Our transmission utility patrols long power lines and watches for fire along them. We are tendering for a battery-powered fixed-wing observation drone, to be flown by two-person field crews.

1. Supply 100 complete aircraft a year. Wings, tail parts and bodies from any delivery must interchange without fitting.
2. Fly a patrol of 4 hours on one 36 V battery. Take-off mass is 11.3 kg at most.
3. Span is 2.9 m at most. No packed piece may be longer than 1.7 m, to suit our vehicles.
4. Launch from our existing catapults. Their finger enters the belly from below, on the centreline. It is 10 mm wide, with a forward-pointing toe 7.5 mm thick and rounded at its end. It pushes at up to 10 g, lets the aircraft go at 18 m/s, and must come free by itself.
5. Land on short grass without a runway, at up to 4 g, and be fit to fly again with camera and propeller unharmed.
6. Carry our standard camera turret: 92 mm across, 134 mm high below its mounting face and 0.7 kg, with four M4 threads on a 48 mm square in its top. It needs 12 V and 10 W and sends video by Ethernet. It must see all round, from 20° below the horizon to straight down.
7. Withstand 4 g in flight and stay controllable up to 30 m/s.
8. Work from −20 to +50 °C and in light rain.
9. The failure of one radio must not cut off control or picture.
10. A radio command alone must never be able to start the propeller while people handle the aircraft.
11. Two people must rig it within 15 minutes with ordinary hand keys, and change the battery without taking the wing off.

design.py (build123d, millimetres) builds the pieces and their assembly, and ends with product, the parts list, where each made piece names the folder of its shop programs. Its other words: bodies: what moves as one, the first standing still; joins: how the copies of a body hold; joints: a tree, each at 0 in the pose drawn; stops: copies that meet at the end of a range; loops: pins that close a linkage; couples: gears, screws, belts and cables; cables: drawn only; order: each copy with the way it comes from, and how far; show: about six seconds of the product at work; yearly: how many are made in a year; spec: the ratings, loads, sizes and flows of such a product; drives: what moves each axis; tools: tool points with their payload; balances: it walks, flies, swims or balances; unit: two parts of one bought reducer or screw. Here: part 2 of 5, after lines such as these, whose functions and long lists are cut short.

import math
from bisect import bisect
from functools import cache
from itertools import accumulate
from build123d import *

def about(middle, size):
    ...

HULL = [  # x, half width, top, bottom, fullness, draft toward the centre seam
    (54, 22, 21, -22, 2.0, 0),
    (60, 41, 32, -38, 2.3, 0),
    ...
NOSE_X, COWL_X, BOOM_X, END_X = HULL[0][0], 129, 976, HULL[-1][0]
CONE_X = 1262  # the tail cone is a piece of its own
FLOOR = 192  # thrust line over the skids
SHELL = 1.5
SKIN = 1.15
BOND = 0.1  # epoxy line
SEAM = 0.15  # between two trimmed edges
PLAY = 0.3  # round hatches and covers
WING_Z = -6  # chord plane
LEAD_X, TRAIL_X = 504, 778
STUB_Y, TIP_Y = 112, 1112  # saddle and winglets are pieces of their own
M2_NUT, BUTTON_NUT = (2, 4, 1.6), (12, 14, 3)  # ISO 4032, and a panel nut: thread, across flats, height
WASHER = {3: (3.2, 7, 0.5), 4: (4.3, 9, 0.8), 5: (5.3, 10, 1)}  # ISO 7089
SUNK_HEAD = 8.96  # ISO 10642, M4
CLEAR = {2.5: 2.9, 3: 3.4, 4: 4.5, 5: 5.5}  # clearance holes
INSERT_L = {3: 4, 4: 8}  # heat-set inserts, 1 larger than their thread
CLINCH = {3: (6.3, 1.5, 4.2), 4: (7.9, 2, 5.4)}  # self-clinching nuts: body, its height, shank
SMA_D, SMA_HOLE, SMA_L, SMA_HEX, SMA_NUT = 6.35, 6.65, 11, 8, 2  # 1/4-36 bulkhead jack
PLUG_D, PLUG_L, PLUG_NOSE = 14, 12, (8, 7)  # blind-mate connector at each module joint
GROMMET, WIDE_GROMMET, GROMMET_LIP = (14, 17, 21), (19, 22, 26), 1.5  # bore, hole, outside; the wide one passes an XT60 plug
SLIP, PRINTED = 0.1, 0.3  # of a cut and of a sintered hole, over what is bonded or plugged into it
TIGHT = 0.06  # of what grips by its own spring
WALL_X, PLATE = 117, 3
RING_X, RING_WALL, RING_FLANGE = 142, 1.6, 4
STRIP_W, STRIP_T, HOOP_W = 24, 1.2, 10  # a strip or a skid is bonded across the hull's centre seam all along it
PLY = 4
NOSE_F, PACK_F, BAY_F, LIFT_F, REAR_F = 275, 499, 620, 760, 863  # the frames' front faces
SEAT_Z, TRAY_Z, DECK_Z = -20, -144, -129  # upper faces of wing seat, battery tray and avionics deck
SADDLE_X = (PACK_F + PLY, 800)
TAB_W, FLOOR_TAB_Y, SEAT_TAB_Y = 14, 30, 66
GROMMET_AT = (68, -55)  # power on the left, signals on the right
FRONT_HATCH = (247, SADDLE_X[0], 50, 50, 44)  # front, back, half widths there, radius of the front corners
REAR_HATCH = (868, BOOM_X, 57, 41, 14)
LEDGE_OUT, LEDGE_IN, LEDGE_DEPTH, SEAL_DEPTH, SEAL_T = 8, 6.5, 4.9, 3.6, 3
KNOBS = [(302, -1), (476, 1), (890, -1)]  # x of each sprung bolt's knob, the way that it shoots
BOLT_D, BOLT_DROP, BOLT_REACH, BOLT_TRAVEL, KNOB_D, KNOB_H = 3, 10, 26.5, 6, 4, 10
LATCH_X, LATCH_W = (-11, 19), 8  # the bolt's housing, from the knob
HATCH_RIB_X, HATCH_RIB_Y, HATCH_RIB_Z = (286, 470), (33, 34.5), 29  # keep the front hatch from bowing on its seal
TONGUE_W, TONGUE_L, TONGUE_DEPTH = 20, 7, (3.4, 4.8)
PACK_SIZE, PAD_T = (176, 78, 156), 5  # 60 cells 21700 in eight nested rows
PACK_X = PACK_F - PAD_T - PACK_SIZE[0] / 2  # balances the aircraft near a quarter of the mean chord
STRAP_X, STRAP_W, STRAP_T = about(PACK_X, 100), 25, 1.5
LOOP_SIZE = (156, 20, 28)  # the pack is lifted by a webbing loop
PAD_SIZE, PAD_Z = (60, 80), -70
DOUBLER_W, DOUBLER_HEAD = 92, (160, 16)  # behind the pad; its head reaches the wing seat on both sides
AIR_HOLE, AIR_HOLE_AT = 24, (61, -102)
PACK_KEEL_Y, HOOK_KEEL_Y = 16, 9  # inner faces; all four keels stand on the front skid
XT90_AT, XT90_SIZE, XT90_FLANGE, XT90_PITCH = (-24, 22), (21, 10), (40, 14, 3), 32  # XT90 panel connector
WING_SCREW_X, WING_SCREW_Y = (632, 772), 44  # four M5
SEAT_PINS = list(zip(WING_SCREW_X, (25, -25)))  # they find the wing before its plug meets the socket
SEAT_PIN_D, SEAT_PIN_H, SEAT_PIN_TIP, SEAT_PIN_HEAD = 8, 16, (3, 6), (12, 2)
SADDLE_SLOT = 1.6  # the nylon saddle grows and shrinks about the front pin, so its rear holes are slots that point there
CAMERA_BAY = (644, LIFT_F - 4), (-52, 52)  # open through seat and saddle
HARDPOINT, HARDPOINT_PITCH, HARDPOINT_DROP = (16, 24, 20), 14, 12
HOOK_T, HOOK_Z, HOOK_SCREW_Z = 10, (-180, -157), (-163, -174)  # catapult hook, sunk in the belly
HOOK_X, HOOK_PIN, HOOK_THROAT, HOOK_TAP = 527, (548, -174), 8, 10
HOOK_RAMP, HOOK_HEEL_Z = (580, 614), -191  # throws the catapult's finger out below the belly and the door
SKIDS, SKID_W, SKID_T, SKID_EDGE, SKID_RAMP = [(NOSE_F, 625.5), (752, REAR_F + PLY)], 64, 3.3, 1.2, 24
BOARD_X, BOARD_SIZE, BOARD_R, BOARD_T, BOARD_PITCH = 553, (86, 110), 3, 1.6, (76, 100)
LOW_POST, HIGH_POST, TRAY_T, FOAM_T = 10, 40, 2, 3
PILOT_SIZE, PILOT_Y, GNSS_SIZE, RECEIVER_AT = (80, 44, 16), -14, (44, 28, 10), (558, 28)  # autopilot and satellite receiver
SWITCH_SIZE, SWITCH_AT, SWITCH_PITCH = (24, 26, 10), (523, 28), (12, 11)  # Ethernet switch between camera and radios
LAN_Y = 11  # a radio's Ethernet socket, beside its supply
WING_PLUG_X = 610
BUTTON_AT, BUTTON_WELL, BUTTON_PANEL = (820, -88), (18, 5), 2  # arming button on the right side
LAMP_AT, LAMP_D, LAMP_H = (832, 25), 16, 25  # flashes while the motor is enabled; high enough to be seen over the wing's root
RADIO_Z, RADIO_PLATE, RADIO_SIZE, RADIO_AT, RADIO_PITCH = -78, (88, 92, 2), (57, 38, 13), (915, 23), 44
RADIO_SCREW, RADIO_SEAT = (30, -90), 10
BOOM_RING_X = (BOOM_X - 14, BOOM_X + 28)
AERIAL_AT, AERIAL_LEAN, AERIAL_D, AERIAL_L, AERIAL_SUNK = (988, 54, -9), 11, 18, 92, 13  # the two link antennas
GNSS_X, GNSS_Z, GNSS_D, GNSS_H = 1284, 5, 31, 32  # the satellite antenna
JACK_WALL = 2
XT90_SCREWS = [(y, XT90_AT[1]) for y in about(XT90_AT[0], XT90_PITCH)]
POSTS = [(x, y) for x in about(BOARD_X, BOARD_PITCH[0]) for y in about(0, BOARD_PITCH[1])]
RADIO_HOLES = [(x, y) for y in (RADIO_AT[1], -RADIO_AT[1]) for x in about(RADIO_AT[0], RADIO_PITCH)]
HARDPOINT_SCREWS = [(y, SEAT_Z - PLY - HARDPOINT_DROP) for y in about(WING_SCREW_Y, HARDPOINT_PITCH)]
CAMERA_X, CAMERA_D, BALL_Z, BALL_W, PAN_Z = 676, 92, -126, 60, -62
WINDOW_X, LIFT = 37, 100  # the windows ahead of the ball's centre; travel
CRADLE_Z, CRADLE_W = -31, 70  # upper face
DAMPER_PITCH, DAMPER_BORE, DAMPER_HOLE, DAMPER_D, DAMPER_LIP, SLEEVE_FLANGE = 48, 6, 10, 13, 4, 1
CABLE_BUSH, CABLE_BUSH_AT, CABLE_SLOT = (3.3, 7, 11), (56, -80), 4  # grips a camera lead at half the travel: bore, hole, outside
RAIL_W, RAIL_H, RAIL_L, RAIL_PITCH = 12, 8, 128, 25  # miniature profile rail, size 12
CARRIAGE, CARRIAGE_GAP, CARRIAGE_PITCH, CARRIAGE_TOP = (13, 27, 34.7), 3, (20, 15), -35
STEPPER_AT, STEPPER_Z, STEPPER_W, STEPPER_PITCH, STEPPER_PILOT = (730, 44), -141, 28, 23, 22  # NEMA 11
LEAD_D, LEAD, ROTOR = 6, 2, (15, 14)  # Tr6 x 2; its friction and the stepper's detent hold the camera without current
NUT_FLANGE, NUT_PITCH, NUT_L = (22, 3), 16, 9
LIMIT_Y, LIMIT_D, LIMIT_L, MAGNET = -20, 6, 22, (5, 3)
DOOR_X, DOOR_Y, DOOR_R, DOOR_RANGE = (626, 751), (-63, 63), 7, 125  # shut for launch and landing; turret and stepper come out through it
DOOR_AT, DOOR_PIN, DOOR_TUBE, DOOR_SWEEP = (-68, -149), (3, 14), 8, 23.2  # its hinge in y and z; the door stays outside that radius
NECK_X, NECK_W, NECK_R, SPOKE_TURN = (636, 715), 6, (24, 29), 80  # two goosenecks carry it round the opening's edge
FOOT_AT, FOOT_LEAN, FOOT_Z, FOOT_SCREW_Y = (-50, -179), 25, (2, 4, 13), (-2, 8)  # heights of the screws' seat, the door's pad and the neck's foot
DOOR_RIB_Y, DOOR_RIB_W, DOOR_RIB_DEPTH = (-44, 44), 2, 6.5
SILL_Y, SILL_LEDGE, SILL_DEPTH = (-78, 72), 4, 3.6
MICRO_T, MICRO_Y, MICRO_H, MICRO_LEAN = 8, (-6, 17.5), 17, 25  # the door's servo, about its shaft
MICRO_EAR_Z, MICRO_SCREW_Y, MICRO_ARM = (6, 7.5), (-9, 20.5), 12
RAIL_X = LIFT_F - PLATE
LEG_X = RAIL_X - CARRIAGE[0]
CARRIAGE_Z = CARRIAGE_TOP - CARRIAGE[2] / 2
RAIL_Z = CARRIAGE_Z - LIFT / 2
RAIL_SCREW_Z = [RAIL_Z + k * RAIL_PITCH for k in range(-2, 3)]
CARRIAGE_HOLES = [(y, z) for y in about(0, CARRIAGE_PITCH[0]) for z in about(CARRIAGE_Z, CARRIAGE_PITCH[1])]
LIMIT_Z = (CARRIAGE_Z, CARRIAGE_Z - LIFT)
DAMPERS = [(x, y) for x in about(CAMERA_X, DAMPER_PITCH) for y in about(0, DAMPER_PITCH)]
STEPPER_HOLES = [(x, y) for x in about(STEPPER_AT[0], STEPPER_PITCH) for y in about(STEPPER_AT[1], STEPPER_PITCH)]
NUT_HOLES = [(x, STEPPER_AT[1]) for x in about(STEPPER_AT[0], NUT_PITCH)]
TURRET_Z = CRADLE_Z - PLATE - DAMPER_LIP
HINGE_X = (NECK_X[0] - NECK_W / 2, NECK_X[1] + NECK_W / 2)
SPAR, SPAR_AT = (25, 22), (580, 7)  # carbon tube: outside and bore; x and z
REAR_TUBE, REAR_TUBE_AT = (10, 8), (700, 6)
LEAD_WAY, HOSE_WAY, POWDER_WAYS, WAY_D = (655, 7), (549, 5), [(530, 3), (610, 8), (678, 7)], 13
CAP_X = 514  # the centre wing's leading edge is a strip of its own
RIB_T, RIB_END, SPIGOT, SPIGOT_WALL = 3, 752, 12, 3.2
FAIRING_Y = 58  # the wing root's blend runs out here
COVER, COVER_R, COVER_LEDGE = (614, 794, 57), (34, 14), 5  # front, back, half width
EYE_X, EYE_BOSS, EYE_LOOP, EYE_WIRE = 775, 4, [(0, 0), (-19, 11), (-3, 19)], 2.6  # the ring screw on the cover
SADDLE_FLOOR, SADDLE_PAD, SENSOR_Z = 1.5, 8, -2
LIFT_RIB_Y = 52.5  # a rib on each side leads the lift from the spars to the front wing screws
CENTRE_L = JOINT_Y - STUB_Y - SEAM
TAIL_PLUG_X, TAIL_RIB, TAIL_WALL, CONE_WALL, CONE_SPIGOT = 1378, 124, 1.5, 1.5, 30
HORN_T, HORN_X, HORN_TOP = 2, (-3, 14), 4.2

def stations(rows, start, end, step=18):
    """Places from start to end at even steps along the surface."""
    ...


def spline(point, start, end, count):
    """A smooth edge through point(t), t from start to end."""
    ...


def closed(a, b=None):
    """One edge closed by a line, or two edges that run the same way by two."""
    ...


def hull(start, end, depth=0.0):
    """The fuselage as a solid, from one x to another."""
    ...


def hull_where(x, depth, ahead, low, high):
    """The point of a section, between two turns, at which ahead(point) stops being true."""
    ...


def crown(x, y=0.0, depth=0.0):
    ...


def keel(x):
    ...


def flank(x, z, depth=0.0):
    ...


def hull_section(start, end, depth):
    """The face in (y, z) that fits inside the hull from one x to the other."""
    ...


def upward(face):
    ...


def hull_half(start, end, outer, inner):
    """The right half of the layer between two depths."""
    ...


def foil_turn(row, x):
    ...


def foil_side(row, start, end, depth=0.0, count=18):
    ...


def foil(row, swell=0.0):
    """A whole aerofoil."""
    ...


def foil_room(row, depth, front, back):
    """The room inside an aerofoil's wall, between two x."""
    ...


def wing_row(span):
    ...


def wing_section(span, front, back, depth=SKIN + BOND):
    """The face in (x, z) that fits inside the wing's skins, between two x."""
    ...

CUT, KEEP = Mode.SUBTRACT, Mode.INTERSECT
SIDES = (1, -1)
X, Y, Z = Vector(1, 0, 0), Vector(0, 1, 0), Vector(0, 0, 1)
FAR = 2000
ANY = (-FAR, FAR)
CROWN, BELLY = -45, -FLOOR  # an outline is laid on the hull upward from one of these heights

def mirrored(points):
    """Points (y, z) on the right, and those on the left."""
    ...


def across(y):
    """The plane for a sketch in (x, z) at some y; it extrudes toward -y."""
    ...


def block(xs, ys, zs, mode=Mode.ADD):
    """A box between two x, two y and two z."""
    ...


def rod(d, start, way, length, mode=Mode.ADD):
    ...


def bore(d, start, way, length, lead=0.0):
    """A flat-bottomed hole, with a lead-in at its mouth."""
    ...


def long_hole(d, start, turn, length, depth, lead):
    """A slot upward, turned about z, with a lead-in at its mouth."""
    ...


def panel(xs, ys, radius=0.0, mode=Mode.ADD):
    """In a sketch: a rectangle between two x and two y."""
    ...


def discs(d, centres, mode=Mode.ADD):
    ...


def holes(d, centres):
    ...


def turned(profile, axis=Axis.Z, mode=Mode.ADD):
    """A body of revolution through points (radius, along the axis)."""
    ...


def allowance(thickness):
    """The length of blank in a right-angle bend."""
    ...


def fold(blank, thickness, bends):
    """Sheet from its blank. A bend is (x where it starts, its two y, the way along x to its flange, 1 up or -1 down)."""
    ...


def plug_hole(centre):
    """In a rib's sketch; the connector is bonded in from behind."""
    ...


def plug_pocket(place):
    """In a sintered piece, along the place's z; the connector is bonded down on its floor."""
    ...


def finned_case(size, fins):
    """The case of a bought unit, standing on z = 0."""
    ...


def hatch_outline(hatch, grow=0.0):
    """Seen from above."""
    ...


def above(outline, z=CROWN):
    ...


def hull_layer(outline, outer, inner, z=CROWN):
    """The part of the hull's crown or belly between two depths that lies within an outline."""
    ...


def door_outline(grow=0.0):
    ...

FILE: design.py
def hook_slot():
    """It runs out into the door's opening, so that the catapult's finger meets no edge."""
    with BuildSketch() as slot:
        panel((HOOK_X - 4, DOOR_X[0] + 10), about(0, HOOK_T + 2 * PLAY), 3.5)
    return slot.sketch


@cache
def make_pod_left():
    with BuildPart() as pod:
        add(hull_half(COWL_X, BOOM_X - SEAM, 0, SHELL))
        block(ANY, (SEAM / 2, FAR), ANY, KEEP)
        block(SADDLE_X, ANY, (SEAT_Z - PLAY, FAR), CUT)
        add([above(hatch_outline(FRONT_HATCH)), above(hatch_outline(REAR_HATCH))], mode=CUT)
        add([above(door_outline(), BELLY), above(hook_slot(), BELLY)], mode=CUT)
        mirror(about=Plane.XZ, mode=Mode.REPLACE)
    return pod.part


def make_pod_right():
    with BuildPart() as pod:
        add(make_pod_left().mirror(Plane.XZ))
        bore(BUTTON_WELL[0], (BUTTON_AT[0], 0, BUTTON_AT[1]), Y, FAR)
        bore(3, (*LAMP_AT, CROWN), Z, FAR)  # for the lamp's lead
    return pod.part


def aerial_place(side=1):
    """The floor of a link antenna's well."""
    x, y, z = AERIAL_AT
    return Pos(x, side * y, z) * Rot(-side * AERIAL_LEAN, 0, 0) * Pos(0, 0, -AERIAL_SUNK)


@cache
def make_boom_right():
    with BuildPart() as boom:
        add(hull_half(BOOM_X, CONE_X - SEAM, 0, SHELL))
        block(ANY, (SEAM / 2, FAR), ANY, KEEP)
        with Locations(aerial_place()):
            bore(AERIAL_D + 1, (0, 0, 0), Z, AERIAL_L)
    return boom.part


def make_boom_left():
    return mirror(make_boom_right(), Plane.XZ)


def make_boom_ring():
    """Joins pod and boom, frames the rear hatch, backs the keel's seam and carries the link antennas."""
    (start, end), depth = BOOM_RING_X, SHELL + BOND
    with BuildPart() as wells:
        with Locations(aerial_place(1), aerial_place(-1)):
            rod(AERIAL_D + 4, (0, 0, -JACK_WALL), Z, 40)
    with BuildPart() as ring:
        add(hull(REAR_F + PLY, end, depth))
        with BuildSketch(Plane.XY.offset(BELLY)):
            panel((REAR_F, start), ANY)
            panel(ANY, about(0, STRIP_W), mode=CUT)
        extrude(amount=CROWN - BELLY, mode=CUT)
        with BuildSketch(Plane.XY.offset(CROWN)):
            panel((REAR_F, start), ANY)
            add(hatch_outline(REAR_HATCH, LEDGE_OUT), mode=CUT)
            add(hatch_outline(REAR_HATCH, -LEDGE_IN))
            panel((start, FAR), ANY, mode=CUT)
            panel((REAR_F, start), about(0, TONGUE_W + 2))
            panel((start, BOOM_X), about(0, TONGUE_W + 2))
        extrude(amount=FLOOR, mode=CUT)
        add(hull(REAR_F, end + 1, depth + RING_WALL) - wells.part, mode=CUT)
        with Locations(aerial_place(1), aerial_place(-1)):
            bore(AERIAL_D + 1, (0, 0, 0), Z, AERIAL_L)
            bore(SMA_HOLE, (0, 0, 0), -Z, JACK_WALL)
    return ring.part


def make_crown_strip():
    """Backs the centre seam between saddle and rear frame."""
    with BuildSketch() as outline:
        panel((SADDLE_X[1] + 1, REAR_F - PLAY), about(0, STRIP_W), 2)
    with BuildPart() as strip:
        add(hull_layer(outline.sketch, SHELL + BOND, SHELL + BOND + STRIP_T))
    return strip.part


def make_boom_spine():
    """Backs both of the boom's seams from ring to cone; two hoops hold the halves in line while they are bonded."""
    start, end, depth = BOOM_RING_X[1] + PLAY, CONE_X - CONE_SPIGOT - PLAY, SHELL + BOND
    with BuildSketch() as outline:
        panel(ANY, about(0, STRIP_W))
        for x in about((start + end) / 2, (end - start) / 3):
            panel(about(x, HOOP_W), ANY)
    with BuildPart() as spine:
        add(hull(start, end, depth))
        add(hull(start - 1, end + 1, depth + STRIP_T), mode=CUT)
        extrude(outline.sketch, FLOOR, both=True, mode=KEEP)
    return spine.part


def make_ledge():
    with BuildSketch() as band:
        add(hatch_outline(FRONT_HATCH, LEDGE_OUT))
        add(hatch_outline(FRONT_HATCH, -LEDGE_IN), mode=CUT)
        panel((PACK_F, FAR), ANY, mode=CUT)
    with BuildPart() as ledge:
        add(hull_layer(band.sketch, SHELL + BOND, LEDGE_DEPTH))
        add(hull_layer(hatch_outline(FRONT_HATCH, PLAY), 0, SEAL_DEPTH), mode=CUT)
    return ledge.part


def make_seal():
    """Stops rattle and run-off onto the battery. The hull is vented, not watertight, so plywood and board are varnished."""
    with BuildSketch() as band:
        add(hatch_outline(FRONT_HATCH, -1))
        add(hatch_outline(FRONT_HATCH, 0.5 - LEDGE_IN), mode=CUT)
        panel((PACK_F - 1, FAR), ANY, mode=CUT)
    with BuildPart() as seal:
        add(hull_layer(band.sketch, SEAL_DEPTH - SEAL_T, SEAL_DEPTH - 0.02))
    return seal.part


def bolt_place(x, way):
    """On the bolt's axis, under its knob; x points the way that it shoots."""
    return Pos(x, 0, round(crown(x)) - BOLT_DROP) * Rot(0, 0, 90 - 90 * way)


def latch_pad(x, way):
    with Locations(bolt_place(x, way)):
        block(LATCH_X, about(0, LATCH_W + 2), (LATCH_W / 2, BOLT_DROP - 1))
        with BuildSketch() as slot:
            panel(about(-BOLT_TRAVEL / 2, BOLT_TRAVEL + KNOB_D + 2), about(0, KNOB_D + 0.4), 2)
    extrude(bolt_place(x, way) * slot.sketch, 2 * BOLT_DROP, mode=CUT)


def tongue(x, way):
    """Under the edge at x of a hatch, pointing that way."""
    def strip(start, end):
        return Face.make_rect(abs(end - start), TONGUE_W, Plane(((start + end) / 2, 0)))

    add(hull_layer(strip(x - 10 * way, x - 2 * way), SHELL / 2, TONGUE_DEPTH[1] - 0.5))
    add(hull_layer(strip(x - 9 * way, x + TONGUE_L * way), *TONGUE_DEPTH))


def make_front_hatch():
    with BuildPart() as ribs:
        for side in SIDES:
            block(HATCH_RIB_X, [side * y for y in HATCH_RIB_Y], (HATCH_RIB_Z, FAR))
        add(hull(NOSE_F, PACK_F, SHELL / 2), mode=KEEP)
    with BuildPart() as hatch:
        add([hull_layer(hatch_outline(FRONT_HATCH, -PLAY), 0, SHELL), ribs.part])
        for knob in KNOBS[:2]:
            latch_pad(*knob)
    return hatch.part


def make_rear_hatch():
    front, back, *rest = REAR_HATCH
    with BuildPart() as hatch:
        add(hull_layer(hatch_outline((front, back - PLAY, *rest), -PLAY), 0, SHELL))
        tongue(back, 1)
        latch_pad(*KNOBS[2])
    return hatch.part


def make_latch():
    with BuildPart() as housing:
        block(LATCH_X, about(0, LATCH_W), about(0, LATCH_W))
        fillet(housing.edges().filter_by(Axis.X).group_by(Axis.Z)[0], 2.5)
        bore(BOLT_D + 0.1, (LATCH_X[1], 0, 0), -X, LATCH_X[1] - LATCH_X[0] - 1)
        block((-BOLT_TRAVEL - BOLT_D / 2, BOLT_D / 2), (-1.6, 1.6), (0, LATCH_W), CUT)
    return housing.part


def make_bolt():
    with BuildPart() as bolt:
        turned([(0, -3), (BOLT_D / 2, -3), (BOLT_D / 2, BOLT_REACH - 1), (0.6, BOLT_REACH), (0, BOLT_REACH)], Axis.X)
        top = BOLT_DROP + KNOB_H
        turned([(0, 0), (1.45, 0), (1.45, BOLT_DROP + 1), (KNOB_D / 2, BOLT_DROP + 2), (KNOB_D / 2, top - 0.6), (KNOB_D / 2 - 0.6, top), (0, top)])
    return bolt.part


def make_skid(which):
    """A sole that is thickest on the keel and runs out toward its edges and its front."""
    start, end = SKIDS[which]

    def section(x):
        edge = hull_where(x, -SKID_EDGE, lambda p: p.Y > SKID_W / 2 + 1, math.pi / 2, math.pi)
        thick = SKID_EDGE + (SKID_T - SKID_EDGE) * math.sin(math.pi / 2 * min(max(x - start, 0) / SKID_RAMP, 1))
        right, left = edge, Vector(x, -edge.Y, edge.Z)
        top = Wire.make_polygon([left, left + Z * 10, right + Z * 10, right], close=False)
        return Wire([Edge.make_three_point_arc(right, (x, 0, keel(x) - thick), left), *top.edges()])

    with BuildSketch() as outline:
        panel(SKIDS[which], about(0, SKID_W), 12)
        add(hook_slot(), mode=CUT)
    with BuildPart() as skid:
        add(Solid.make_loft([section(x) for x in stations(HULL, start - 1, end + 1, 10)]))
        extrude(outline.sketch, -FLOOR - 1, mode=KEEP)
        add(hull(start - 5, end + 5, -SEAM), mode=CUT)
    return skid.part


def make_front_skid():
    return make_skid(0)


def make_rear_skid():
    return make_skid(1)


def button_place():
    """The floor of the well, z outward."""
    x, z = BUTTON_AT
    return Plane((x, round(flank(x, z)) - BUTTON_WELL[1], z), X, Y).location


def make_button_cup():
    with BuildPart() as cup:
        with Locations(button_place()):
            rod(BUTTON_WELL[0] + 14, (0, 0, -BUTTON_PANEL), Z, 12)
            bore(BUTTON_WELL[0], (0, 0, 0), Z, 12)
            bore(BUTTON_NUT[0] + PRINTED, (0, 0, 0), -Z, BUTTON_PANEL)
        add(hull(BUTTON_AT[0] - 30, BUTTON_AT[0] + 30, SHELL + BOND), mode=KEEP)
    return cup.part


def make_button():
    with BuildPart() as button:
        turned([(0, -18), (5, -18), (5, -12), (6, -12), (6, 0), (7, 0), (7, 0.7), (6.2, 1.5), (4.5, 1.5), (4.5, 1.8), (0, 1.8)])
        for x in (-2.5, 2.5):
            block(about(x, 0.5), (-1.1, 1.1), (-23, -18))
    return button.part


def make_lamp():
    """Stuck on the hull, whose curve its soft foot takes; the foot also covers the hole for its lead."""
    x, y = LAMP_AT
    with BuildPart() as lamp:
        rod(LAMP_D, (x, y, -10), Z, 10 + round(crown(x, y)) + LAMP_H)
        fillet(lamp.edges().group_by(Axis.Z)[-1], 3)
        add(hull(x - 20, x + 20, -BOND), mode=CUT)
    return lamp.part


# ================================================================ frames and decks; a frame is sketched in (y, z)
def frame_outline(x, top=None, grommet=GROMMET):
    add(hull_section(x, x + PLY, SHELL + BOND))
    if top is not None:
        panel(ANY, (top, FAR), mode=CUT)
    holes(grommet[1], mirrored([GROMMET_AT]))


def mortises(y, top):
    for side in SIDES:
        panel(about(side * y, TAB_W + SLIP), (top - PLY - SLIP / 2, top + SLIP / 2), mode=CUT)


def seat_tabs():
    for side in SIDES:
        panel(about(side * SEAT_TAB_Y, TAB_W), (SEAT_Z - 2 * PLY, SEAT_Z))


def bolt_hole(knob):
    holes(BOLT_D + 0.3, [(0, bolt_place(*knob).position.Z)])


def make_nose_frame():
    with BuildSketch() as notch:
        panel(about(0, 2 * (FRONT_HATCH[2] + LEDGE_OUT)), (0, FAR))
        add(hull_section(NOSE_F, NOSE_F + PLY, LEDGE_DEPTH + BOND), mode=CUT)
    with BuildPart() as frame:
        with BuildSketch():
            frame_outline(NOSE_F, grommet=WIDE_GROMMET)
            add(notch.sketch, mode=CUT)
            panel((-52, 52), (PAD_Z + PAD_SIZE[1] / 2 + 2, 24), 16, CUT)
            holes(AIR_HOLE, mirrored([AIR_HOLE_AT]))
            mortises(FLOOR_TAB_Y, TRAY_Z)
            bolt_hole(KNOBS[0])
        extrude(amount=PLY)
    return frame.part


def make_pack_frame():
    with BuildPart() as frame:
        with BuildSketch():
            frame_outline(PACK_F, grommet=WIDE_GROMMET)
            panel((-52, 52), (PAD_Z + PAD_SIZE[1] / 2 + 6, 6), 12, CUT)
            holes(AIR_HOLE, mirrored([AIR_HOLE_AT]))
            holes(CLEAR[3], XT90_SCREWS)
            mortises(FLOOR_TAB_Y, TRAY_Z)
            mortises(FLOOR_TAB_Y, DECK_Z)
            mortises(SEAT_TAB_Y, SEAT_Z)
            panel(*(about(middle, size + SLIP) for middle, size in zip(XT90_AT, XT90_SIZE)), mode=CUT)
            holes(CLEAR[4], [(0, z) for z in HOOK_SCREW_Z])
            bolt_hole(KNOBS[1])
        extrude(amount=PLY)
    return frame.part


def make_pack_doubler():
    """Bonded behind the pack frame; it leads the pack's push at launch into deck and wing seat."""
    (head_w, head_h), top = DOUBLER_HEAD, SEAT_Z - PLY - BOND
    with BuildPart() as doubler:
        with BuildSketch() as outline:
            panel(about(0, DOUBLER_W), (DECK_Z + BOND, top))
            panel(about(0, head_w), (top - head_h, top))
            fillet(outline.vertices(), PLY)
        extrude(amount=PLY)
    return doubler.part


def make_bay_frame():
    with BuildPart() as frame:
        with BuildSketch():
            frame_outline(BAY_F, SEAT_Z - PLY)
            seat_tabs()
            panel((-50, 50), (DECK_Z + 12, -50), 16, CUT)
            holes(24, mirrored([(42, -157), (72, -104)]))
            holes(CABLE_BUSH[1], mirrored([CABLE_BUSH_AT]))
            panel(about(0, 2 * CABLE_BUSH_AT[0]), about(CABLE_BUSH_AT[1], CABLE_SLOT), mode=CUT)  # the leads slip in from the window
            mortises(FLOOR_TAB_Y, DECK_Z)
            holes(CLEAR[4], mirrored(HARDPOINT_SCREWS))
        extrude(amount=PLY)
        with Locations(*((0, z, PLY) for z in HOOK_SCREW_Z)):  # sunk, to leave the turret 6 mm of room
            CounterSinkHole(CLEAR[4] / 2, SUNK_HEAD / 2, counter_sink_angle=90)
    return frame.part


def make_lift_frame():
    with BuildPart() as frame:
        with BuildSketch():
            frame_outline(LIFT_F, SEAT_Z - PLY)
            seat_tabs()
            panel((-72, -34), (-140, -74), 14, CUT)
            panel((26, 72), (-104, -74), 12, CUT)
            holes(CLEAR[4], [(0, z) for z in RAIL_SCREW_Z] + mirrored(HARDPOINT_SCREWS))
            holes(LIMIT_D + SLIP, [(LIMIT_Y, z) for z in LIMIT_Z])
        extrude(amount=PLY)
    return frame.part


def make_rear_frame():
    with BuildPart() as frame:
        with BuildSketch():
            frame_outline(REAR_F)
            panel((-50, 50), (RADIO_Z + 8, -22), 16, CUT)
            panel((-52, 52), (-152, RADIO_Z - 26), 22, CUT)
            holes(CLEAR[4], mirrored([RADIO_SCREW]))
            bolt_hole(KNOBS[2])
        extrude(amount=PLY)
    return frame.part


def floor_outline(front, back, half):
    """Between two frames, with two tabs through each."""
    panel((front + PLY, back), (-half, half))
    for side in SIDES:
        panel((front, back + PLY), about(side * FLOOR_TAB_Y, TAB_W))


def make_pack_tray():
    with BuildPart() as tray:
        with BuildSketch():
            floor_outline(NOSE_F, PACK_F, 52)
            for x in STRAP_X:
                for side in SIDES:
                    panel(about(x, STRAP_W + 2), about(side * (PACK_SIZE[1] + STRAP_T) / 2, PLY), 1, CUT)
            for x, length in ((PACK_X, 64), (NOSE_F + 38, 44)):
                panel(about(x, length), about(0, 2 * PACK_KEEL_Y - 8), 10, CUT)
        extrude(amount=-PLY)
    return tray.part


def keel_outline(front, back, y, top):
    """On edge between two frames, down to the belly; sketched in (x, z)."""
    ends = front + PLY, back
    belly = spline(lambda x: Vector(x, hull_where(x, SHELL + BOND / 2, lambda p: p.Y > y + PLY, math.pi / 2, math.pi).Z), *ends, 8)
    add(upward(Face(closed(belly, Edge.make_line(*((x, top) for x in ends))))))


def make_pack_keel():
    """Carries the pack down onto the skid in a landing."""
    with BuildPart() as keel_plate:
        with BuildSketch():
            keel_outline(NOSE_F, PACK_F, PACK_KEEL_Y, TRAY_Z - PLY)
            for x in STRAP_X:
                panel(about(x, STRAP_W + 4), about(TRAY_Z - PLY, 4 * STRAP_T), 1, CUT)
        extrude(amount=PLY)
    return keel_plate.part


def make_hook_keel():
    """Leads the catapult's pull from the two frames into the belly, and walls the hook's slot off from the power board."""
    with BuildPart() as keel_plate:
        with BuildSketch():
            keel_outline(PACK_F, BAY_F, HOOK_KEEL_Y, DECK_Z - PLY)
        extrude(amount=PLY)
    return keel_plate.part


def make_deck():
    with BuildPart() as deck:
        with BuildSketch():
            floor_outline(PACK_F, BAY_F, 60)
            holes(CLEAR[3], POSTS)
            for side in SIDES:
                panel(about(BOARD_X + 8, 72), (side * 18, side * 42), 10, CUT)
        extrude(amount=-PLY)
    return deck.part


def make_seat():
    start, end = SADDLE_X[0], SADDLE_X[1] - 12
    edge = spline(lambda x: Vector(x, flank(x, SEAT_Z - PLAY, SHELL + BOND / 2)), start, end, 8)
    with BuildPart() as seat:
        with BuildSketch():
            add(upward(Face(closed(edge, edge.mirror(Plane.XZ)))))
            panel((start - 20, 600), (-57, 57), 8, CUT)
            panel(*CAMERA_BAY, 10, CUT)
            panel(*(about(middle, STEPPER_W + 4) for middle in STEPPER_AT), 4, CUT)  # a key reaches the stepper's screws
            for side in SIDES:
                panel((PACK_F, start + 1), about(side * SEAT_TAB_Y, TAB_W))
                for x in (BAY_F, LIFT_F):
                    panel(about(x + PLY / 2, PLY + SLIP), about(side * SEAT_TAB_Y, TAB_W + SLIP), mode=CUT)
            holes(CLEAR[5], [(x, side * WING_SCREW_Y) for x in WING_SCREW_X for side in SIDES])
            holes(SEAT_PIN_D + SLIP, SEAT_PINS)
            plug_hole((WING_PLUG_X, 0))
        extrude(amount=-PLY)
    return seat.part


def make_seat_pin():
    """Bonded through the seat from below; z = 0 is the seat's face."""
    r, (tip, taper), (head, head_t) = SEAT_PIN_D / 2, SEAT_PIN_TIP, SEAT_PIN_HEAD
    with BuildPart() as pin:
        turned([(0, -PLY - head_t), (head / 2, -PLY - head_t), (head / 2, -PLY), (r, -PLY), (r, SEAT_PIN_H - taper), (tip / 2, SEAT_PIN_H), (0, SEAT_PIN_H)])
    return pin.part


def make_hardpoint():
    """Under the seat, bolted to the back of a frame."""
    length, width, height = HARDPOINT
    with BuildPart() as hardpoint:
        with BuildSketch():
            RectangleRounded(length, width, 2)
            Circle(5 / 2, mode=CUT)
        extrude(amount=-height)
        for y in about(0, HARDPOINT_PITCH):
            bore(4, (length / 2, y, -HARDPOINT_DROP), -X, length)
    return hardpoint.part


def make_hook():
    """The catapult's finger reaches up through the belly and pushes into the throat, which is open aft and lets it go by itself."""
    front, (pin_x, pin_z), (low, high) = HOOK_X, HOOK_PIN, HOOK_Z
    belly, (lip, roof), ends = round(keel(front)), about(pin_z, HOOK_THROAT), (PACK_F + PLY, BAY_F)
    throat, tip = pin_x - HOOK_THROAT / 2, pin_x + 6
    corners = [(ends[0], high, 1), (ends[0], low, 1), (front, low, 3.5), (front + 3, belly, 2), (tip, belly, 2), (tip, lip, 2), (throat, lip, 3.9),
               (throat, roof, 3.9), (HOOK_RAMP[0], roof, 12), (HOOK_RAMP[1], HOOK_HEEL_Z, 10), (ends[1], HOOK_HEEL_Z, 1), (ends[1], high, 1)]
    with BuildPart() as hook:
        with BuildSketch(Plane.XZ) as profile:
            Polygon(*[corner[:2] for corner in corners], align=None)
            for x, z, radius in corners:
                fillet(profile.vertices().sort_by_distance((x, z, 0))[0], radius)
        extrude(amount=HOOK_T / 2, both=True)
        for z in HOOK_SCREW_Z:
            for x, way in zip(ends, (X, -X)):
                bore(4, (x, 0, z), way, HOOK_TAP)
    return hook.part


# ================================================================ supply and avionics
def make_pack():
    length, width, height = PACK_SIZE
    with BuildPart() as pack:
        with BuildSketch(Plane.XZ):
            panel(about(0, length), (0, height), 10)
        extrude(amount=width / 2, both=True)
        chamfer(pack.edges().filter_by(Axis.Y, reverse=True), 2)
        with BuildSketch(Plane.XY.offset(height)):
            RectangleRounded(70, 50, 4)  # protection board, under the wrap
        extrude(amount=6)
    return pack.part


def make_pack_loop():
    """Webbing that runs on round the cells under the wrap."""
    (length, width, rise), top = LOOP_SIZE, PACK_SIZE[2]
    with BuildPart() as loop:
        with BuildSketch(Plane.XZ):
            with Locations((0, top)):
                Ellipse(length / 2, rise)
                Ellipse(length / 2 - STRAP_T, rise - STRAP_T, mode=CUT)
            panel(ANY, (0, top), mode=CUT)
        extrude(amount=width / 2, both=True)
    return loop.part


def make_strap():
    _, width, height = PACK_SIZE
    with BuildPart() as strap:
        with BuildSketch(Plane.YZ):
            panel(about(0, width + 2 * STRAP_T), (-PLY - STRAP_T, height + STRAP_T), 2)
            panel(about(0, width), (-PLY, height), 0.5, CUT)
        extrude(amount=STRAP_W / 2, both=True)
    return strap.part


@cache
def make_pad(length, width, thickness):
    with BuildPart() as pad:
        with BuildSketch():
            RectangleRounded(length, width, 2)
        extrude(amount=thickness)
    return pad.part


def make_xt90_socket():
    """In a frame from x = 0 aft. Its flange lies behind the frame, which thus takes the pull of unplugging."""
    (width, height), (flange_w, flange_h, flange_t) = XT90_SIZE, XT90_FLANGE
    with BuildPart() as socket:
        block((-2, 16), about(0, width), about(0, height))
        block((PLY, PLY + flange_t), about(0, flange_w), about(0, flange_h))
        for y in about(0, XT90_PITCH):
            bore(3, (PLY, y, 0), X, flange_t)
        block((-2, 8), about(0, width - 2), about(0, height - 2), CUT)
    return socket.part


def make_xt90_plug():
    width, height = XT90_SIZE
    with BuildPart() as plug:
        block((-20, -2), about(0, width), about(0, height))
        chamfer(plug.edges().filter_by(Axis.X).group_by(Axis.Y)[0], 2.5)
        block((-2, 7.5), about(0, width - 2 + TIGHT), about(0, height - 2 + TIGHT))
    return plug.part


def board_outline():
    RectangleRounded(*BOARD_SIZE, BOARD_R)
    holes(3.2, [(x - BOARD_X, y) for x, y in POSTS])


def make_power_board():
    with BuildPart() as board:
        with BuildSketch():
            board_outline()
        extrude(amount=BOARD_T)
    return board.part


def make_avionics_tray():
    with BuildPart() as tray:
        with BuildSketch():
            board_outline()
            panel((-28, 28), (-50, -41), 4, CUT)
            panel((27, 38), (12, 42), 4, CUT)
        extrude(amount=-TRAY_T)
    return tray.part


def make_autopilot():
    length, width, height = PILOT_SIZE
    with BuildPart() as autopilot:
        with BuildSketch():
            RectangleRounded(length, width, 4)
        extrude(amount=height)
        with BuildSketch(Plane.XY.offset(height)):
            RectangleRounded(38, 38, 4)  # the sprung inertial units
        extrude(amount=14)
        with Locations((0, 0, height)), GridLocations(60, 13, 2, 3):
            block((-2.5, 2.5), (-5, 5), (-4, 0), CUT)
    return autopilot.part


@cache
def make_module(size):
    """A small cased unit with a socket in its lid."""
    length, width, height = size
    with BuildPart() as module:
        with BuildSketch():
            RectangleRounded(length, width, 3)
        extrude(amount=height)
        chamfer(module.edges().group_by(Axis.Z)[-1], 1)
        block(about(4 - length / 2, 4), (-5, 5), (height - 4, height), CUT)
    return module.part


def make_network_switch():
    length, width, height = SWITCH_SIZE
    with BuildPart() as switch:
        with BuildSketch():
            RectangleRounded(length, width, 2)
        extrude(amount=height)
        with Locations((0, 0, height)), GridLocations(*SWITCH_PITCH, 2, 2):  # three ports and the supply
            block((-2.2, 2.2), (-4.2, 4.2), (-4, 0), CUT)
    return switch.part


def radio_plate_blank():
    length, width, thickness = RADIO_PLATE
    start = REAR_F + PLY + 2 * thickness
    flange = start - allowance(thickness) - (RADIO_Z - 2 * thickness)
    with BuildSketch() as blank:
        panel((flange + RADIO_SCREW[1] - 8, start + length), about(0, width), 4)
        holes(CLINCH[3][2], RADIO_HOLES)
        holes(CLINCH[4][2], [(flange + z, y) for y, z in mirrored([RADIO_SCREW])])
    return blank.sketch, thickness, [(start, about(0, width), -1, -1)]


def make_radio_plate():
    with BuildPart() as plate:
        fold(*radio_plate_blank())
    return plate.part


def make_radio():
    with BuildPart() as radio:
        finned_case(RADIO_SIZE, 7)
        rod(SMA_D, (RADIO_SIZE[0] / 2, 0, 5), X, 7)
        for y in (0, LAN_Y):
            block(about(-RADIO_SIZE[0] / 2, 6), about(y, 8.4), (3.8, 8.2), CUT)
        for x in about(0, RADIO_PITCH):
            bore(CLEAR[3], (x, 0, 0), Z, RADIO_SEAT)
            bore(6.5, (x, 0, RADIO_SEAT), Z, RADIO_SEAT)
    return radio.part


def aerial_socket():
    """Screws onto an SMA jack, over its nut."""
    bore(SMA_D, (0, 0, 0), Z, SMA_L - JACK_WALL + 0.5)
    bore(SMA_HEX + 2, (0, 0, 0), Z, SMA_NUT + 0.3)


def make_link_antenna():
    with BuildPart() as antenna:
        rod(AERIAL_D, (0, 0, 0), Z, AERIAL_SUNK + AERIAL_L)
        fillet(antenna.edges().group_by(Axis.Z)[-1], 2.5)
        aerial_socket()
    return antenna.part


def make_gnss_antenna():
    with BuildPart() as antenna:
        turned([(0, 0), (GNSS_D / 2 - 1.5, 0), (GNSS_D / 2 + 0.5, 3), (GNSS_D / 2 + 0.5, 9), (GNSS_D / 2, 10), (GNSS_D / 2 - 0.5, GNSS_H), (0, GNSS_H)])
        fillet(antenna.edges().group_by(Axis.Z)[-1], 2)
        aerial_socket()
    return antenna.part

# ================================================================ camera and lift
def lift_plate_blank():
    """In the blank, x runs up the aircraft. The end flanges stop the carriage, the third carries the stepper."""
    top, bottom, shelf = CARRIAGE_TOP - PLATE, CARRIAGE_TOP - CARRIAGE[2] - LIFT + PLATE, STEPPER_Z + 2 * PLATE
    reach = allowance(PLATE) + RAIL_X - PLATE
    stop, stop_y, shelf_y = reach - LEG_X - 1, (-15, 15), about(STEPPER_AT[1], STEPPER_W + 4)
    with BuildSketch() as blank:
        panel((bottom - stop, top + stop), stop_y, 2)
        panel((bottom + 1, top - 5), (LIMIT_Y - 7, 0), 3)
        panel((shelf + 1, shelf + 26), (0, shelf_y[1]), 3)
        panel((shelf - reach + STEPPER_AT[0] - STEPPER_W / 2 - 2, shelf + 10), shelf_y, 6)  # the turret sways past its corner
        holes(CLEAR[4], [(z, 0) for z in RAIL_SCREW_Z])
        holes(LIMIT_D + SLIP, [(z, LIMIT_Y) for z in LIMIT_Z])
        holes(STEPPER_PILOT + 0.3, [(shelf - reach + STEPPER_AT[0], STEPPER_AT[1])])
        holes(CLEAR[2.5], [(shelf - reach + x, y) for x, y in STEPPER_HOLES])
    return blank.sketch, PLATE, [(shelf, shelf_y, -1, 1), (top, stop_y, 1, 1), (bottom, stop_y, -1, 1)]


def make_lift_plate():
    with BuildPart() as plate:
        fold(*lift_plate_blank())
    return plate.part


def cradle_blank():
    start, leg_y = LEG_X - 2 * PLATE, (LIMIT_Y - 7, 16)
    leg = start + allowance(PLATE) + CRADLE_Z - 2 * PLATE
    with BuildSketch() as blank:
        panel(about(CAMERA_X, CRADLE_W), about(0, CRADLE_W), 10)
        panel((CAMERA_X, leg - CARRIAGE_Z + 14), leg_y, 3)
        Polygon((CAMERA_X + 20, 0), (start - 3, 0), (start - 3, STEPPER_AT[1]), (STEPPER_AT[0] - 8, STEPPER_AT[1] + 9), (CAMERA_X + 20, CRADLE_W / 2 - 1),
            align=None)
        discs(NUT_FLANGE[0] + 4, [STEPPER_AT])
        holes(38, [(CAMERA_X, 0)])
        holes(DAMPER_HOLE, DAMPERS)
        holes(LEAD_D + 1, [STEPPER_AT])
        holes(3, NUT_HOLES)
        holes(5, STEPPER_HOLES[:1])  # for the key
        holes(CLEAR[3], [(leg - z, y) for y, z in CARRIAGE_HOLES])
        holes(MAGNET[0] + SLIP, [(leg - CARRIAGE_Z, LIMIT_Y)])
    return blank.sketch, PLATE, [(start, leg_y, 1, -1)]


def make_cradle():
    with BuildPart() as cradle:
        fold(*cradle_blank())
    return cradle.part


def rail_section(play=0.0):
    """The rail stands on x = 0 and faces -x."""
    with BuildSketch() as section:
        panel((-RAIL_H - play, play), about(0, RAIL_W + 2 * play))
        holes(2 - 2 * play, [(-5, side * RAIL_W / 2) for side in SIDES])
    return section.sketch


def make_rail():
    with BuildPart() as rail:
        extrude(rail_section(), RAIL_L / 2, both=True)
        for z in RAIL_SCREW_Z:
            bore(4, (0, 0, z - RAIL_Z), -X, 5.5)
    return rail.part


def make_carriage():
    height, width, length = CARRIAGE
    with BuildPart() as carriage:
        block((-height, -CARRIAGE_GAP), about(0, width), about(0, length - 13))
        block((0.5 - height, -CARRIAGE_GAP), about(0, width - 1), about(0, length))
        extrude(rail_section(0.05), length, both=True, mode=CUT)
        for y, z in CARRIAGE_HOLES:
            bore(3, (-height, y, z - CARRIAGE_Z), X, 3.5)
    return carriage.part


def make_stepper():
    with BuildPart() as stepper:
        block(about(0, STEPPER_W), about(0, STEPPER_W), (-STEPPER_W, 0))
        chamfer(stepper.edges().filter_by(Axis.Z), 2)
        rod(STEPPER_PILOT, (0, 0, 0), Z, 2)
        bore(LEAD_D + 0.05, (0, 0, 2), -Z, STEPPER_W - 2)
        bore(ROTOR[0] + 0.3, (0, 0, (ROTOR[1] - STEPPER_W) / 2 + 0.05), -Z, ROTOR[1] + 0.1)
        with GridLocations(STEPPER_PITCH, STEPPER_PITCH, 2, 2):
            bore(2.5, (0, 0, 0), -Z, 3.5)
    return stepper.part


def make_lead_screw():
    with BuildPart() as screw:
        rod(LEAD_D, (0, 0, 4 - STEPPER_W), Z, CRADLE_Z + NUT_L + 1 - STEPPER_Z + STEPPER_W - 4)
        chamfer(screw.edges().group_by(Axis.Z)[-1], 0.8)
        rod(ROTOR[0], (0, 0, (ROTOR[1] - STEPPER_W) / 2), -Z, ROTOR[1])
    return screw.part


def make_lead_nut():
    with BuildPart() as nut:
        with BuildSketch():
            Circle(NUT_FLANGE[0] / 2)
            holes(CLEAR[3], [(x, 0) for x in about(0, NUT_PITCH)])
        extrude(amount=NUT_FLANGE[1])
        rod(10, (0, 0, 0), Z, NUT_L)
        Hole(LEAD_D / 2 + 0.03)
    return nut.part


def make_sleeve():
    """Limits the squeeze of a damper."""
    height = PLATE + 2 * DAMPER_LIP
    with BuildPart() as sleeve:
        turned([(2.1, 0), (DAMPER_BORE / 2, 0), (DAMPER_BORE / 2, height), (DAMPER_D / 2, height), (DAMPER_D / 2, height + SLEEVE_FLANGE),
            (2.1, height + SLEEVE_FLANGE)])
    return sleeve.part


def make_turret_base():
    """The turret's parts stand about the centre of its ball."""
    top, foot, radius = TURRET_Z - BALL_Z, PAN_Z - BALL_Z, CAMERA_D / 2
    with BuildPart() as base:
        turned([(0, foot + 8), (20, foot + 8), (20, foot), (radius, foot), (radius, top - 2), (radius - 2, top), (7, top), (7, top + 4), (0, top + 4)])
        for x, y in DAMPERS:
            bore(4, (x - CAMERA_X, y, top), -Z, 9)
    return base.part


def make_turret_fork():
    foot, radius = PAN_Z - BALL_Z, CAMERA_D / 2
    with BuildPart() as fork:
        with BuildSketch(Plane.XZ):
            with BuildLine():
                Polyline((radius, 0), (radius, foot - 0.5), (19.95, foot - 0.5), (19.95, foot + 7.95), (0, foot + 7.95), (0, -radius))
                RadiusArc((0, -radius), (radius, 0), -radius)
            make_face()
        revolve()
        with BuildSketch(Plane.XZ):
            Circle(radius + 1)
            panel(ANY, (-FAR, 20))
        extrude(amount=BALL_W / 2 + 0.5, both=True, mode=CUT)
        rod(16.1, (0, -BALL_W / 2 - 5, 0), Y, BALL_W + 10, CUT)
    return fork.part


def turret_windows(mode):
    """Day camera and thermal camera, looking forward."""
    with BuildSketch(Plane.YZ.offset(-WINDOW_X)) as windows:
        discs(28, [(-10, 0)])
        discs(20, [(13, 0)])
    extrude(windows.sketch, 2, mode=mode)


def make_turret_ball():
    with BuildPart() as ball:
        Sphere(CAMERA_D / 2, rotation=(90, 0, 0))
        block((-WINDOW_X, FAR), about(0, BALL_W), ANY, KEEP)
        rod(16, (0, -BALL_W / 2 - 4.95, 0), Y, BALL_W + 9.9)
        turret_windows(CUT)
    return ball.part


def make_turret_glass():
    with BuildPart() as glass:
        turret_windows(Mode.ADD)
    return glass.part


# ================================================================ camera door
def hinge_place(x, turn=0.0):
    """On the door's hinge, z aft; x is turned from +y toward +z."""
    return Plane((x, *DOOR_AT), Y, X).location * Rot(0, 0, turn)


def foot_place(x):
    """On the door's outside under a gooseneck, z inward."""
    return Pos(x, *FOOT_AT) * Rot(-FOOT_LEAN, 0, 0)


def micro_place():
    """The face of the door's servo."""
    return hinge_place(HINGE_X[1] + 1, MICRO_LEAN)


def make_door():
    (front, back), (seat, pad, _) = DOOR_X, FOOT_Z
    with BuildPart() as ribs:
        for x in NECK_X:
            block(about(x, DOOR_RIB_W), DOOR_RIB_Y, (BELLY, DECK_Z))
        add(hull(front - 2, back + 2, DOOR_RIB_DEPTH), mode=CUT)
        with Locations(*(foot_place(x) for x in NECK_X)):
            block(about(0, NECK_W + 2), (FOOT_SCREW_Y[0] - 5, FOOT_SCREW_Y[1] + 4), (-pad, pad))
            block(about(0, NECK_W + 2), (FOOT_SCREW_Y[0] - 5, FOOT_SCREW_Y[1] + 4), (pad, FLOOR), CUT)
        add(hull(front, back, SHELL / 2), mode=KEEP)
    with BuildPart() as door:
        add([hull_layer(door_outline(-PLAY), 0, SHELL, BELLY), ribs.part])
        with Locations(hinge_place(0)):
            turned([(0, front), (DOOR_SWEEP + DOOR_R, front), (DOOR_SWEEP, front + DOOR_R), (DOOR_SWEEP, back - DOOR_R), (DOOR_SWEEP + DOOR_R, back), (0, back)],
                mode=CUT)
        with Locations(*(foot_place(x) for x in NECK_X)):
            for y in FOOT_SCREW_Y:
                bore(2.4, (0, y, pad), -Z, pad)
                bore(4.8, (0, y, seat), -Z, 2 * pad)
    return door.part


def micro_arm(grow=0.0, mode=Mode.ADD):
    """In a sketch, along x."""
    discs(6 + grow, [(0, 0)], mode)
    panel((0, MICRO_ARM + grow / 2), about(0, 4 + grow), 1.9, mode)


def make_door_hinge():
    """A torque tube with two goosenecks. It turns on a pin in front, and on the servo's shaft behind."""
    (front, back), (inner, outer), (_, pad, foot) = HINGE_X, NECK_R, FOOT_Z
    with BuildSketch() as neck:
        Circle(outer)
        Circle(inner, mode=CUT)
        panel(ANY, (0, FAR), mode=CUT)
        panel((0, outer + 1), about(0, DOOR_TUBE))
        Circle(outer, mode=KEEP)
        Circle(DOOR_TUBE / 2 + 1)
    with BuildSketch() as pocket:
        micro_arm(PRINTED)
    with BuildPart() as hinge:
        rod(DOOR_TUBE, (front, *DOOR_AT), X, back - front)
        for x in NECK_X:
            extrude(hinge_place(x, SPOKE_TURN) * neck.sketch, NECK_W / 2, both=True)
        with Locations(*(foot_place(x) for x in NECK_X)):
            block(about(0, NECK_W), (FOOT_SCREW_Y[0] - 3, FOOT_SCREW_Y[1] + 3), (pad, foot))
            block(about(0, 2 * NECK_W), ANY, (-FAR, pad), CUT)
            for y in FOOT_SCREW_Y:
                bore(1.7, (0, y, pad), Z, foot - pad)
        bore(DOOR_PIN[0] + PRINTED, (front, *DOOR_AT), X, DOOR_PIN[1] / 2, 0.3)
        extrude(hinge_place(back, SPOKE_TURN) * pocket.sketch, -HORN_T, mode=CUT)
    return hinge.part


def make_door_sill():
    """Bonded inside the opening. It stiffens the rim, stops the door and carries hinge pin and servo."""
    ends, (y, z), depth = (BAY_F + PLY, LIFT_F), DOOR_AT, SHELL + BOND
    with BuildSketch() as band:
        panel(ends, SILL_Y)
        panel((DOOR_X[0] + SILL_LEDGE, DOOR_X[1] - SILL_LEDGE), (DOOR_Y[0] - 2, DOOR_Y[1] - SILL_LEDGE), 3, CUT)
        holes(2 * (CAMERA_X - DOOR_X[0]), [(CAMERA_X, 0)])
    with BuildPart() as posts:
        rod(DOOR_TUBE + 2, (ends[0], y, z), X, HINGE_X[0] - PLAY - ends[0])
        block((ends[0], HINGE_X[0] - PLAY), (SILL_Y[0] + 2, DOOR_Y[0] - 3), (BELLY, z))
        with Locations(micro_place()):
            block((-20, MICRO_T / 2 - 1), (MICRO_SCREW_Y[0] - 3, MICRO_SCREW_Y[1] + 3), (0, MICRO_EAR_Z[0]))
            block(about(0, MICRO_T + 2 * PLAY), (MICRO_Y[0] - PLAY, MICRO_Y[1] + PLAY), (0, MICRO_H), CUT)
            for screw_y in MICRO_SCREW_Y:
                bore(1.7, (0, screw_y, 0), Z, MICRO_EAR_Z[0])
        add(hull(ends[0] - 2, ends[1] + 2, depth + SEAM), mode=KEEP)
    with BuildPart() as sill:
        add([hull_layer(band.sketch, depth, SILL_DEPTH, BELLY), posts.part])
        bore(DOOR_PIN[0] + PRINTED, (ends[0], y, z), X, DOOR_PIN[1], 0.3)
    return sill.part


def make_door_pin():
    d, length = DOOR_PIN
    with BuildPart() as pin:
        rod(d, (0, 0, 0), Z, length)
        chamfer(pin.edges().filter_by(GeomType.CIRCLE), 0.3)
    return pin.part


def make_door_servo():
    with BuildPart() as servo:
        block(about(0, MICRO_T), MICRO_Y, (0, MICRO_H))
        block(about(0, MICRO_T - 2), (MICRO_SCREW_Y[0] - 2.5, MICRO_SCREW_Y[1] + 2.5), MICRO_EAR_Z)
        bore(4.05, (0, 0, 0), Z, 6)
        block((-1.5, 1.5), about(MICRO_Y[1] - 5, 5.4), (MICRO_H - 4, MICRO_H), CUT)  # keyed socket for its lead
        for y in MICRO_SCREW_Y:
            bore(2.4, (0, y, 0), Z, MICRO_H)
    return servo.part


def make_door_servo_arm():
    with BuildPart() as arm:
        with BuildSketch():
            micro_arm()
        extrude(amount=-HORN_T)
        rod(4, (0, 0, 0), Z, 6.95)
    return arm.part


# ================================================================ wing; z is measured from the chord plane, but for the saddle and its cover
def cover_outline(grow=0.0):
    front, back, half = COVER
    with BuildSketch() as outline:
        panel((front - grow, back + grow), (-half - grow, half + grow))
        fillet(outline.vertices().group_by(Axis.X)[0], COVER_R[0] + grow)
        fillet(outline.vertices().group_by(Axis.X)[-1], COVER_R[1] + grow)
    return outline.sketch


def eye_place():
    return Pos(EYE_X, 0, round(crown(EYE_X)) + 1)


def make_saddle():
    """The middle of the wing: it closes the pod, carries the spars and ends in a spigot on each side."""
    row, front, back = wing_row(0), SADDLE_X[0] + PLAY, SADDLE_X[1] - PLAY
    floor, reach = SEAT_Z + SADDLE_FLOOR, STUB_Y + SPIGOT
    spans = [FAIRING_Y + (STUB_Y - FAIRING_Y) * k / 4 for k in range(5)]
    tubes = [(d, x, z + WING_Z) for (d, _), (x, z) in ((SPAR, SPAR_AT), (REAR_TUBE, REAR_TUBE_AT))]
    with BuildPart() as stub:
        add(Solid.make_loft([Pos(0, y, WING_Z) * foil(row, ((STUB_Y - y) / (STUB_Y - FAIRING_Y)) ** 2) for y in spans]))
        extrude((across(reach) * wing_section(0, LEAD_X, RIB_END)).moved(Pos(0, 0, WING_Z)), SPIGOT)
    with BuildPart() as room:
        add(hull(front + SHELL, COVER[0] - 12, SHELL))
        add(hull(COVER[0] - 14, back - SHELL, 2 * SHELL))
        block(ANY, ANY, (floor, FAR), KEEP)
        for bay in ((LEAD_X + 7, SPAR_AT[0] - 15), (SPAR_AT[0] + 15, REAR_TUBE_AT[0] - 7), (REAR_TUBE_AT[0] + 7, RIB_END - 8)):
            for wall, end in ((SHELL, STUB_Y - 6), (SPIGOT_WALL, reach + 1)):
                extrude(Face(foil_room(row, SKIN + wall, bay[0] + wall - SHELL, bay[1] - wall + SHELL)).moved(Pos(0, 0, WING_Z)), end, Y, both=True)
        for y, xs in ((STUB_Y, (LEAD_X, TRAIL_X)), (LIFT_RIB_Y + RIB_T / 2, (SPAR_AT[0], REAR_TUBE_AT[0]))):
            with BuildSketch(across(y).offset(-RIB_T / 2), across(-y).offset(-RIB_T / 2)) as ribs:
                panel(xs, (SEAT_Z, 60))
                holes(WAY_D, [(x, z + WING_Z) for x, z in (HOSE_WAY, LEAD_WAY, *POWDER_WAYS)])
            extrude(ribs.sketch, RIB_T, mode=CUT)
        for d, x, z in tubes:
            rod(d + 3, (x, -reach, z), Y, 2 * reach, CUT)
        block((SPAR_AT[0], REAR_TUBE_AT[0]), (-20, 20), (SENSOR_Z - SHELL, SENSOR_Z), CUT)
        for x in WING_SCREW_X:
            block(about(x, 18), ANY, (SEAT_Z, SEAT_Z + SADDLE_PAD), CUT)
        rod(11, (EYE_X, 0, SEAT_Z), Z, 60, CUT)
        rod(PLUG_D + 4, (WING_PLUG_X, 0, SEAT_Z), Z, PLUG_L + SADDLE_FLOOR, CUT)
    with BuildPart() as saddle:
        add(hull(front, back))
        block(ANY, ANY, (SEAT_Z, FAR), KEEP)
        add([stub.part, stub.part.mirror(Plane.XZ)])
        add(room.part, mode=CUT)
        add(hull_layer(cover_outline(), -3, SHELL + BOND), mode=CUT)
        with BuildSketch(Plane.XY.offset(7.5)):
            add(cover_outline(-COVER_LEDGE))
            panel((COVER[0], COVER[0] + 20), about(0, TONGUE_W + 2))
            discs(WASHER[5][1] + 1, [(WING_SCREW_X[0], side * WING_SCREW_Y) for side in SIDES])
            panel((RIB_END, FAR), ANY, mode=CUT)
        extrude(amount=60, mode=CUT)
        with BuildSketch(Plane.XY.offset(SEAT_Z + SADDLE_PAD)):
            add(cover_outline(-COVER_LEDGE))
            panel((0, REAR_TUBE_AT[0] + 7), ANY, mode=CUT)
            holes(11.2, [(EYE_X, 0)])
        extrude(amount=60, mode=CUT)
        block((SADDLE_X[0], SPAR_AT[0] - 18), (-54, 54), (SEAT_Z, 22), CUT)
        block(about(SADDLE_X[0], 8), about(XT90_AT[0], XT90_FLANGE[0] + 3), (SEAT_Z, XT90_AT[1] + XT90_FLANGE[1] / 2 + 1.5), CUT)
        with BuildSketch(Plane.XY.offset(SEAT_Z)):
            panel(*CAMERA_BAY, 10)
        extrude(amount=SADDLE_FLOOR + 1, mode=CUT)
        for d, x, z in tubes:
            bore(d + PRINTED, (x, reach, z), -Y, 2 * reach)
        (pin_x, pin_y), screws = SEAT_PINS[0], [(CLEAR[5], side * WING_SCREW_Y, 0.5) for side in SIDES]
        for x, seat_y in SEAT_PINS:
            for d, y, lead in (*screws, (SEAT_PIN_D + PRINTED, seat_y, 1)):
                if x == pin_x:
                    bore(d, (x, y, SEAT_Z), Z, SADDLE_PAD, lead)
                else:
                    long_hole(d, (x, y, SEAT_Z), math.degrees(math.atan2(y - pin_y, x - pin_x)), SADDLE_SLOT, SADDLE_PAD, lead)
        plug_pocket(Pos(WING_PLUG_X, 0, SEAT_Z))
        with Locations(eye_place()):
            rod(12, (0, 0, -EYE_BOSS), Z, 10, CUT)
            bore(5, (0, 0, -EYE_BOSS), -Z, INSERT_L[4] + 3)
    return saddle.part


def make_cover():
    with BuildPart() as cover:
        add(hull_layer(cover_outline(-PLAY), 0, SHELL))
        tongue(COVER[0], -1)
        with Locations(eye_place()):
            rod(11, (0, 0, 0), -Z, EYE_BOSS)
            bore(CLEAR[4], (0, 0, 0), -Z, EYE_BOSS)
    return cover.part


def make_eye_screw():
    """Holds the cover down, and is turned by hand."""
    with BuildPart() as screw:
        turned([(0, -11), (1.5, -11), (2, -10.5), (2, 0), (5, 0), (5, 2), (3, 6), (0, 6)])
        with BuildSketch(Plane.XZ) as loop:
            with Locations((0, 3)):
                Polygon(*reversed(EYE_LOOP), align=None)
            offset(amount=EYE_WIRE / 2)
            add(offset(loop.sketch, -EYE_WIRE - 0.01, mode=Mode.PRIVATE), mode=CUT)
        extrude(amount=EYE_WIRE / 2, both=True)
    return screw.part


def skin_strip(row, start, end):
    return closed(foil_side(row, start, end), foil_side(row, start, end, SKIN))


def centre_skin(up):
    row = wing_row(0)
    extrude(Face(skin_strip(row, up * foil_turn(row, CAP_X - 3), up * math.pi)), CENTRE_L, Y)
    block((CAP_X + SEAM / 2, TRAIL_X - 0.3), ANY, (up * SEAM / 2, up * FAR), KEEP)


def make_centre_top():
    with BuildPart() as skin:
        centre_skin(1)
    return skin.part
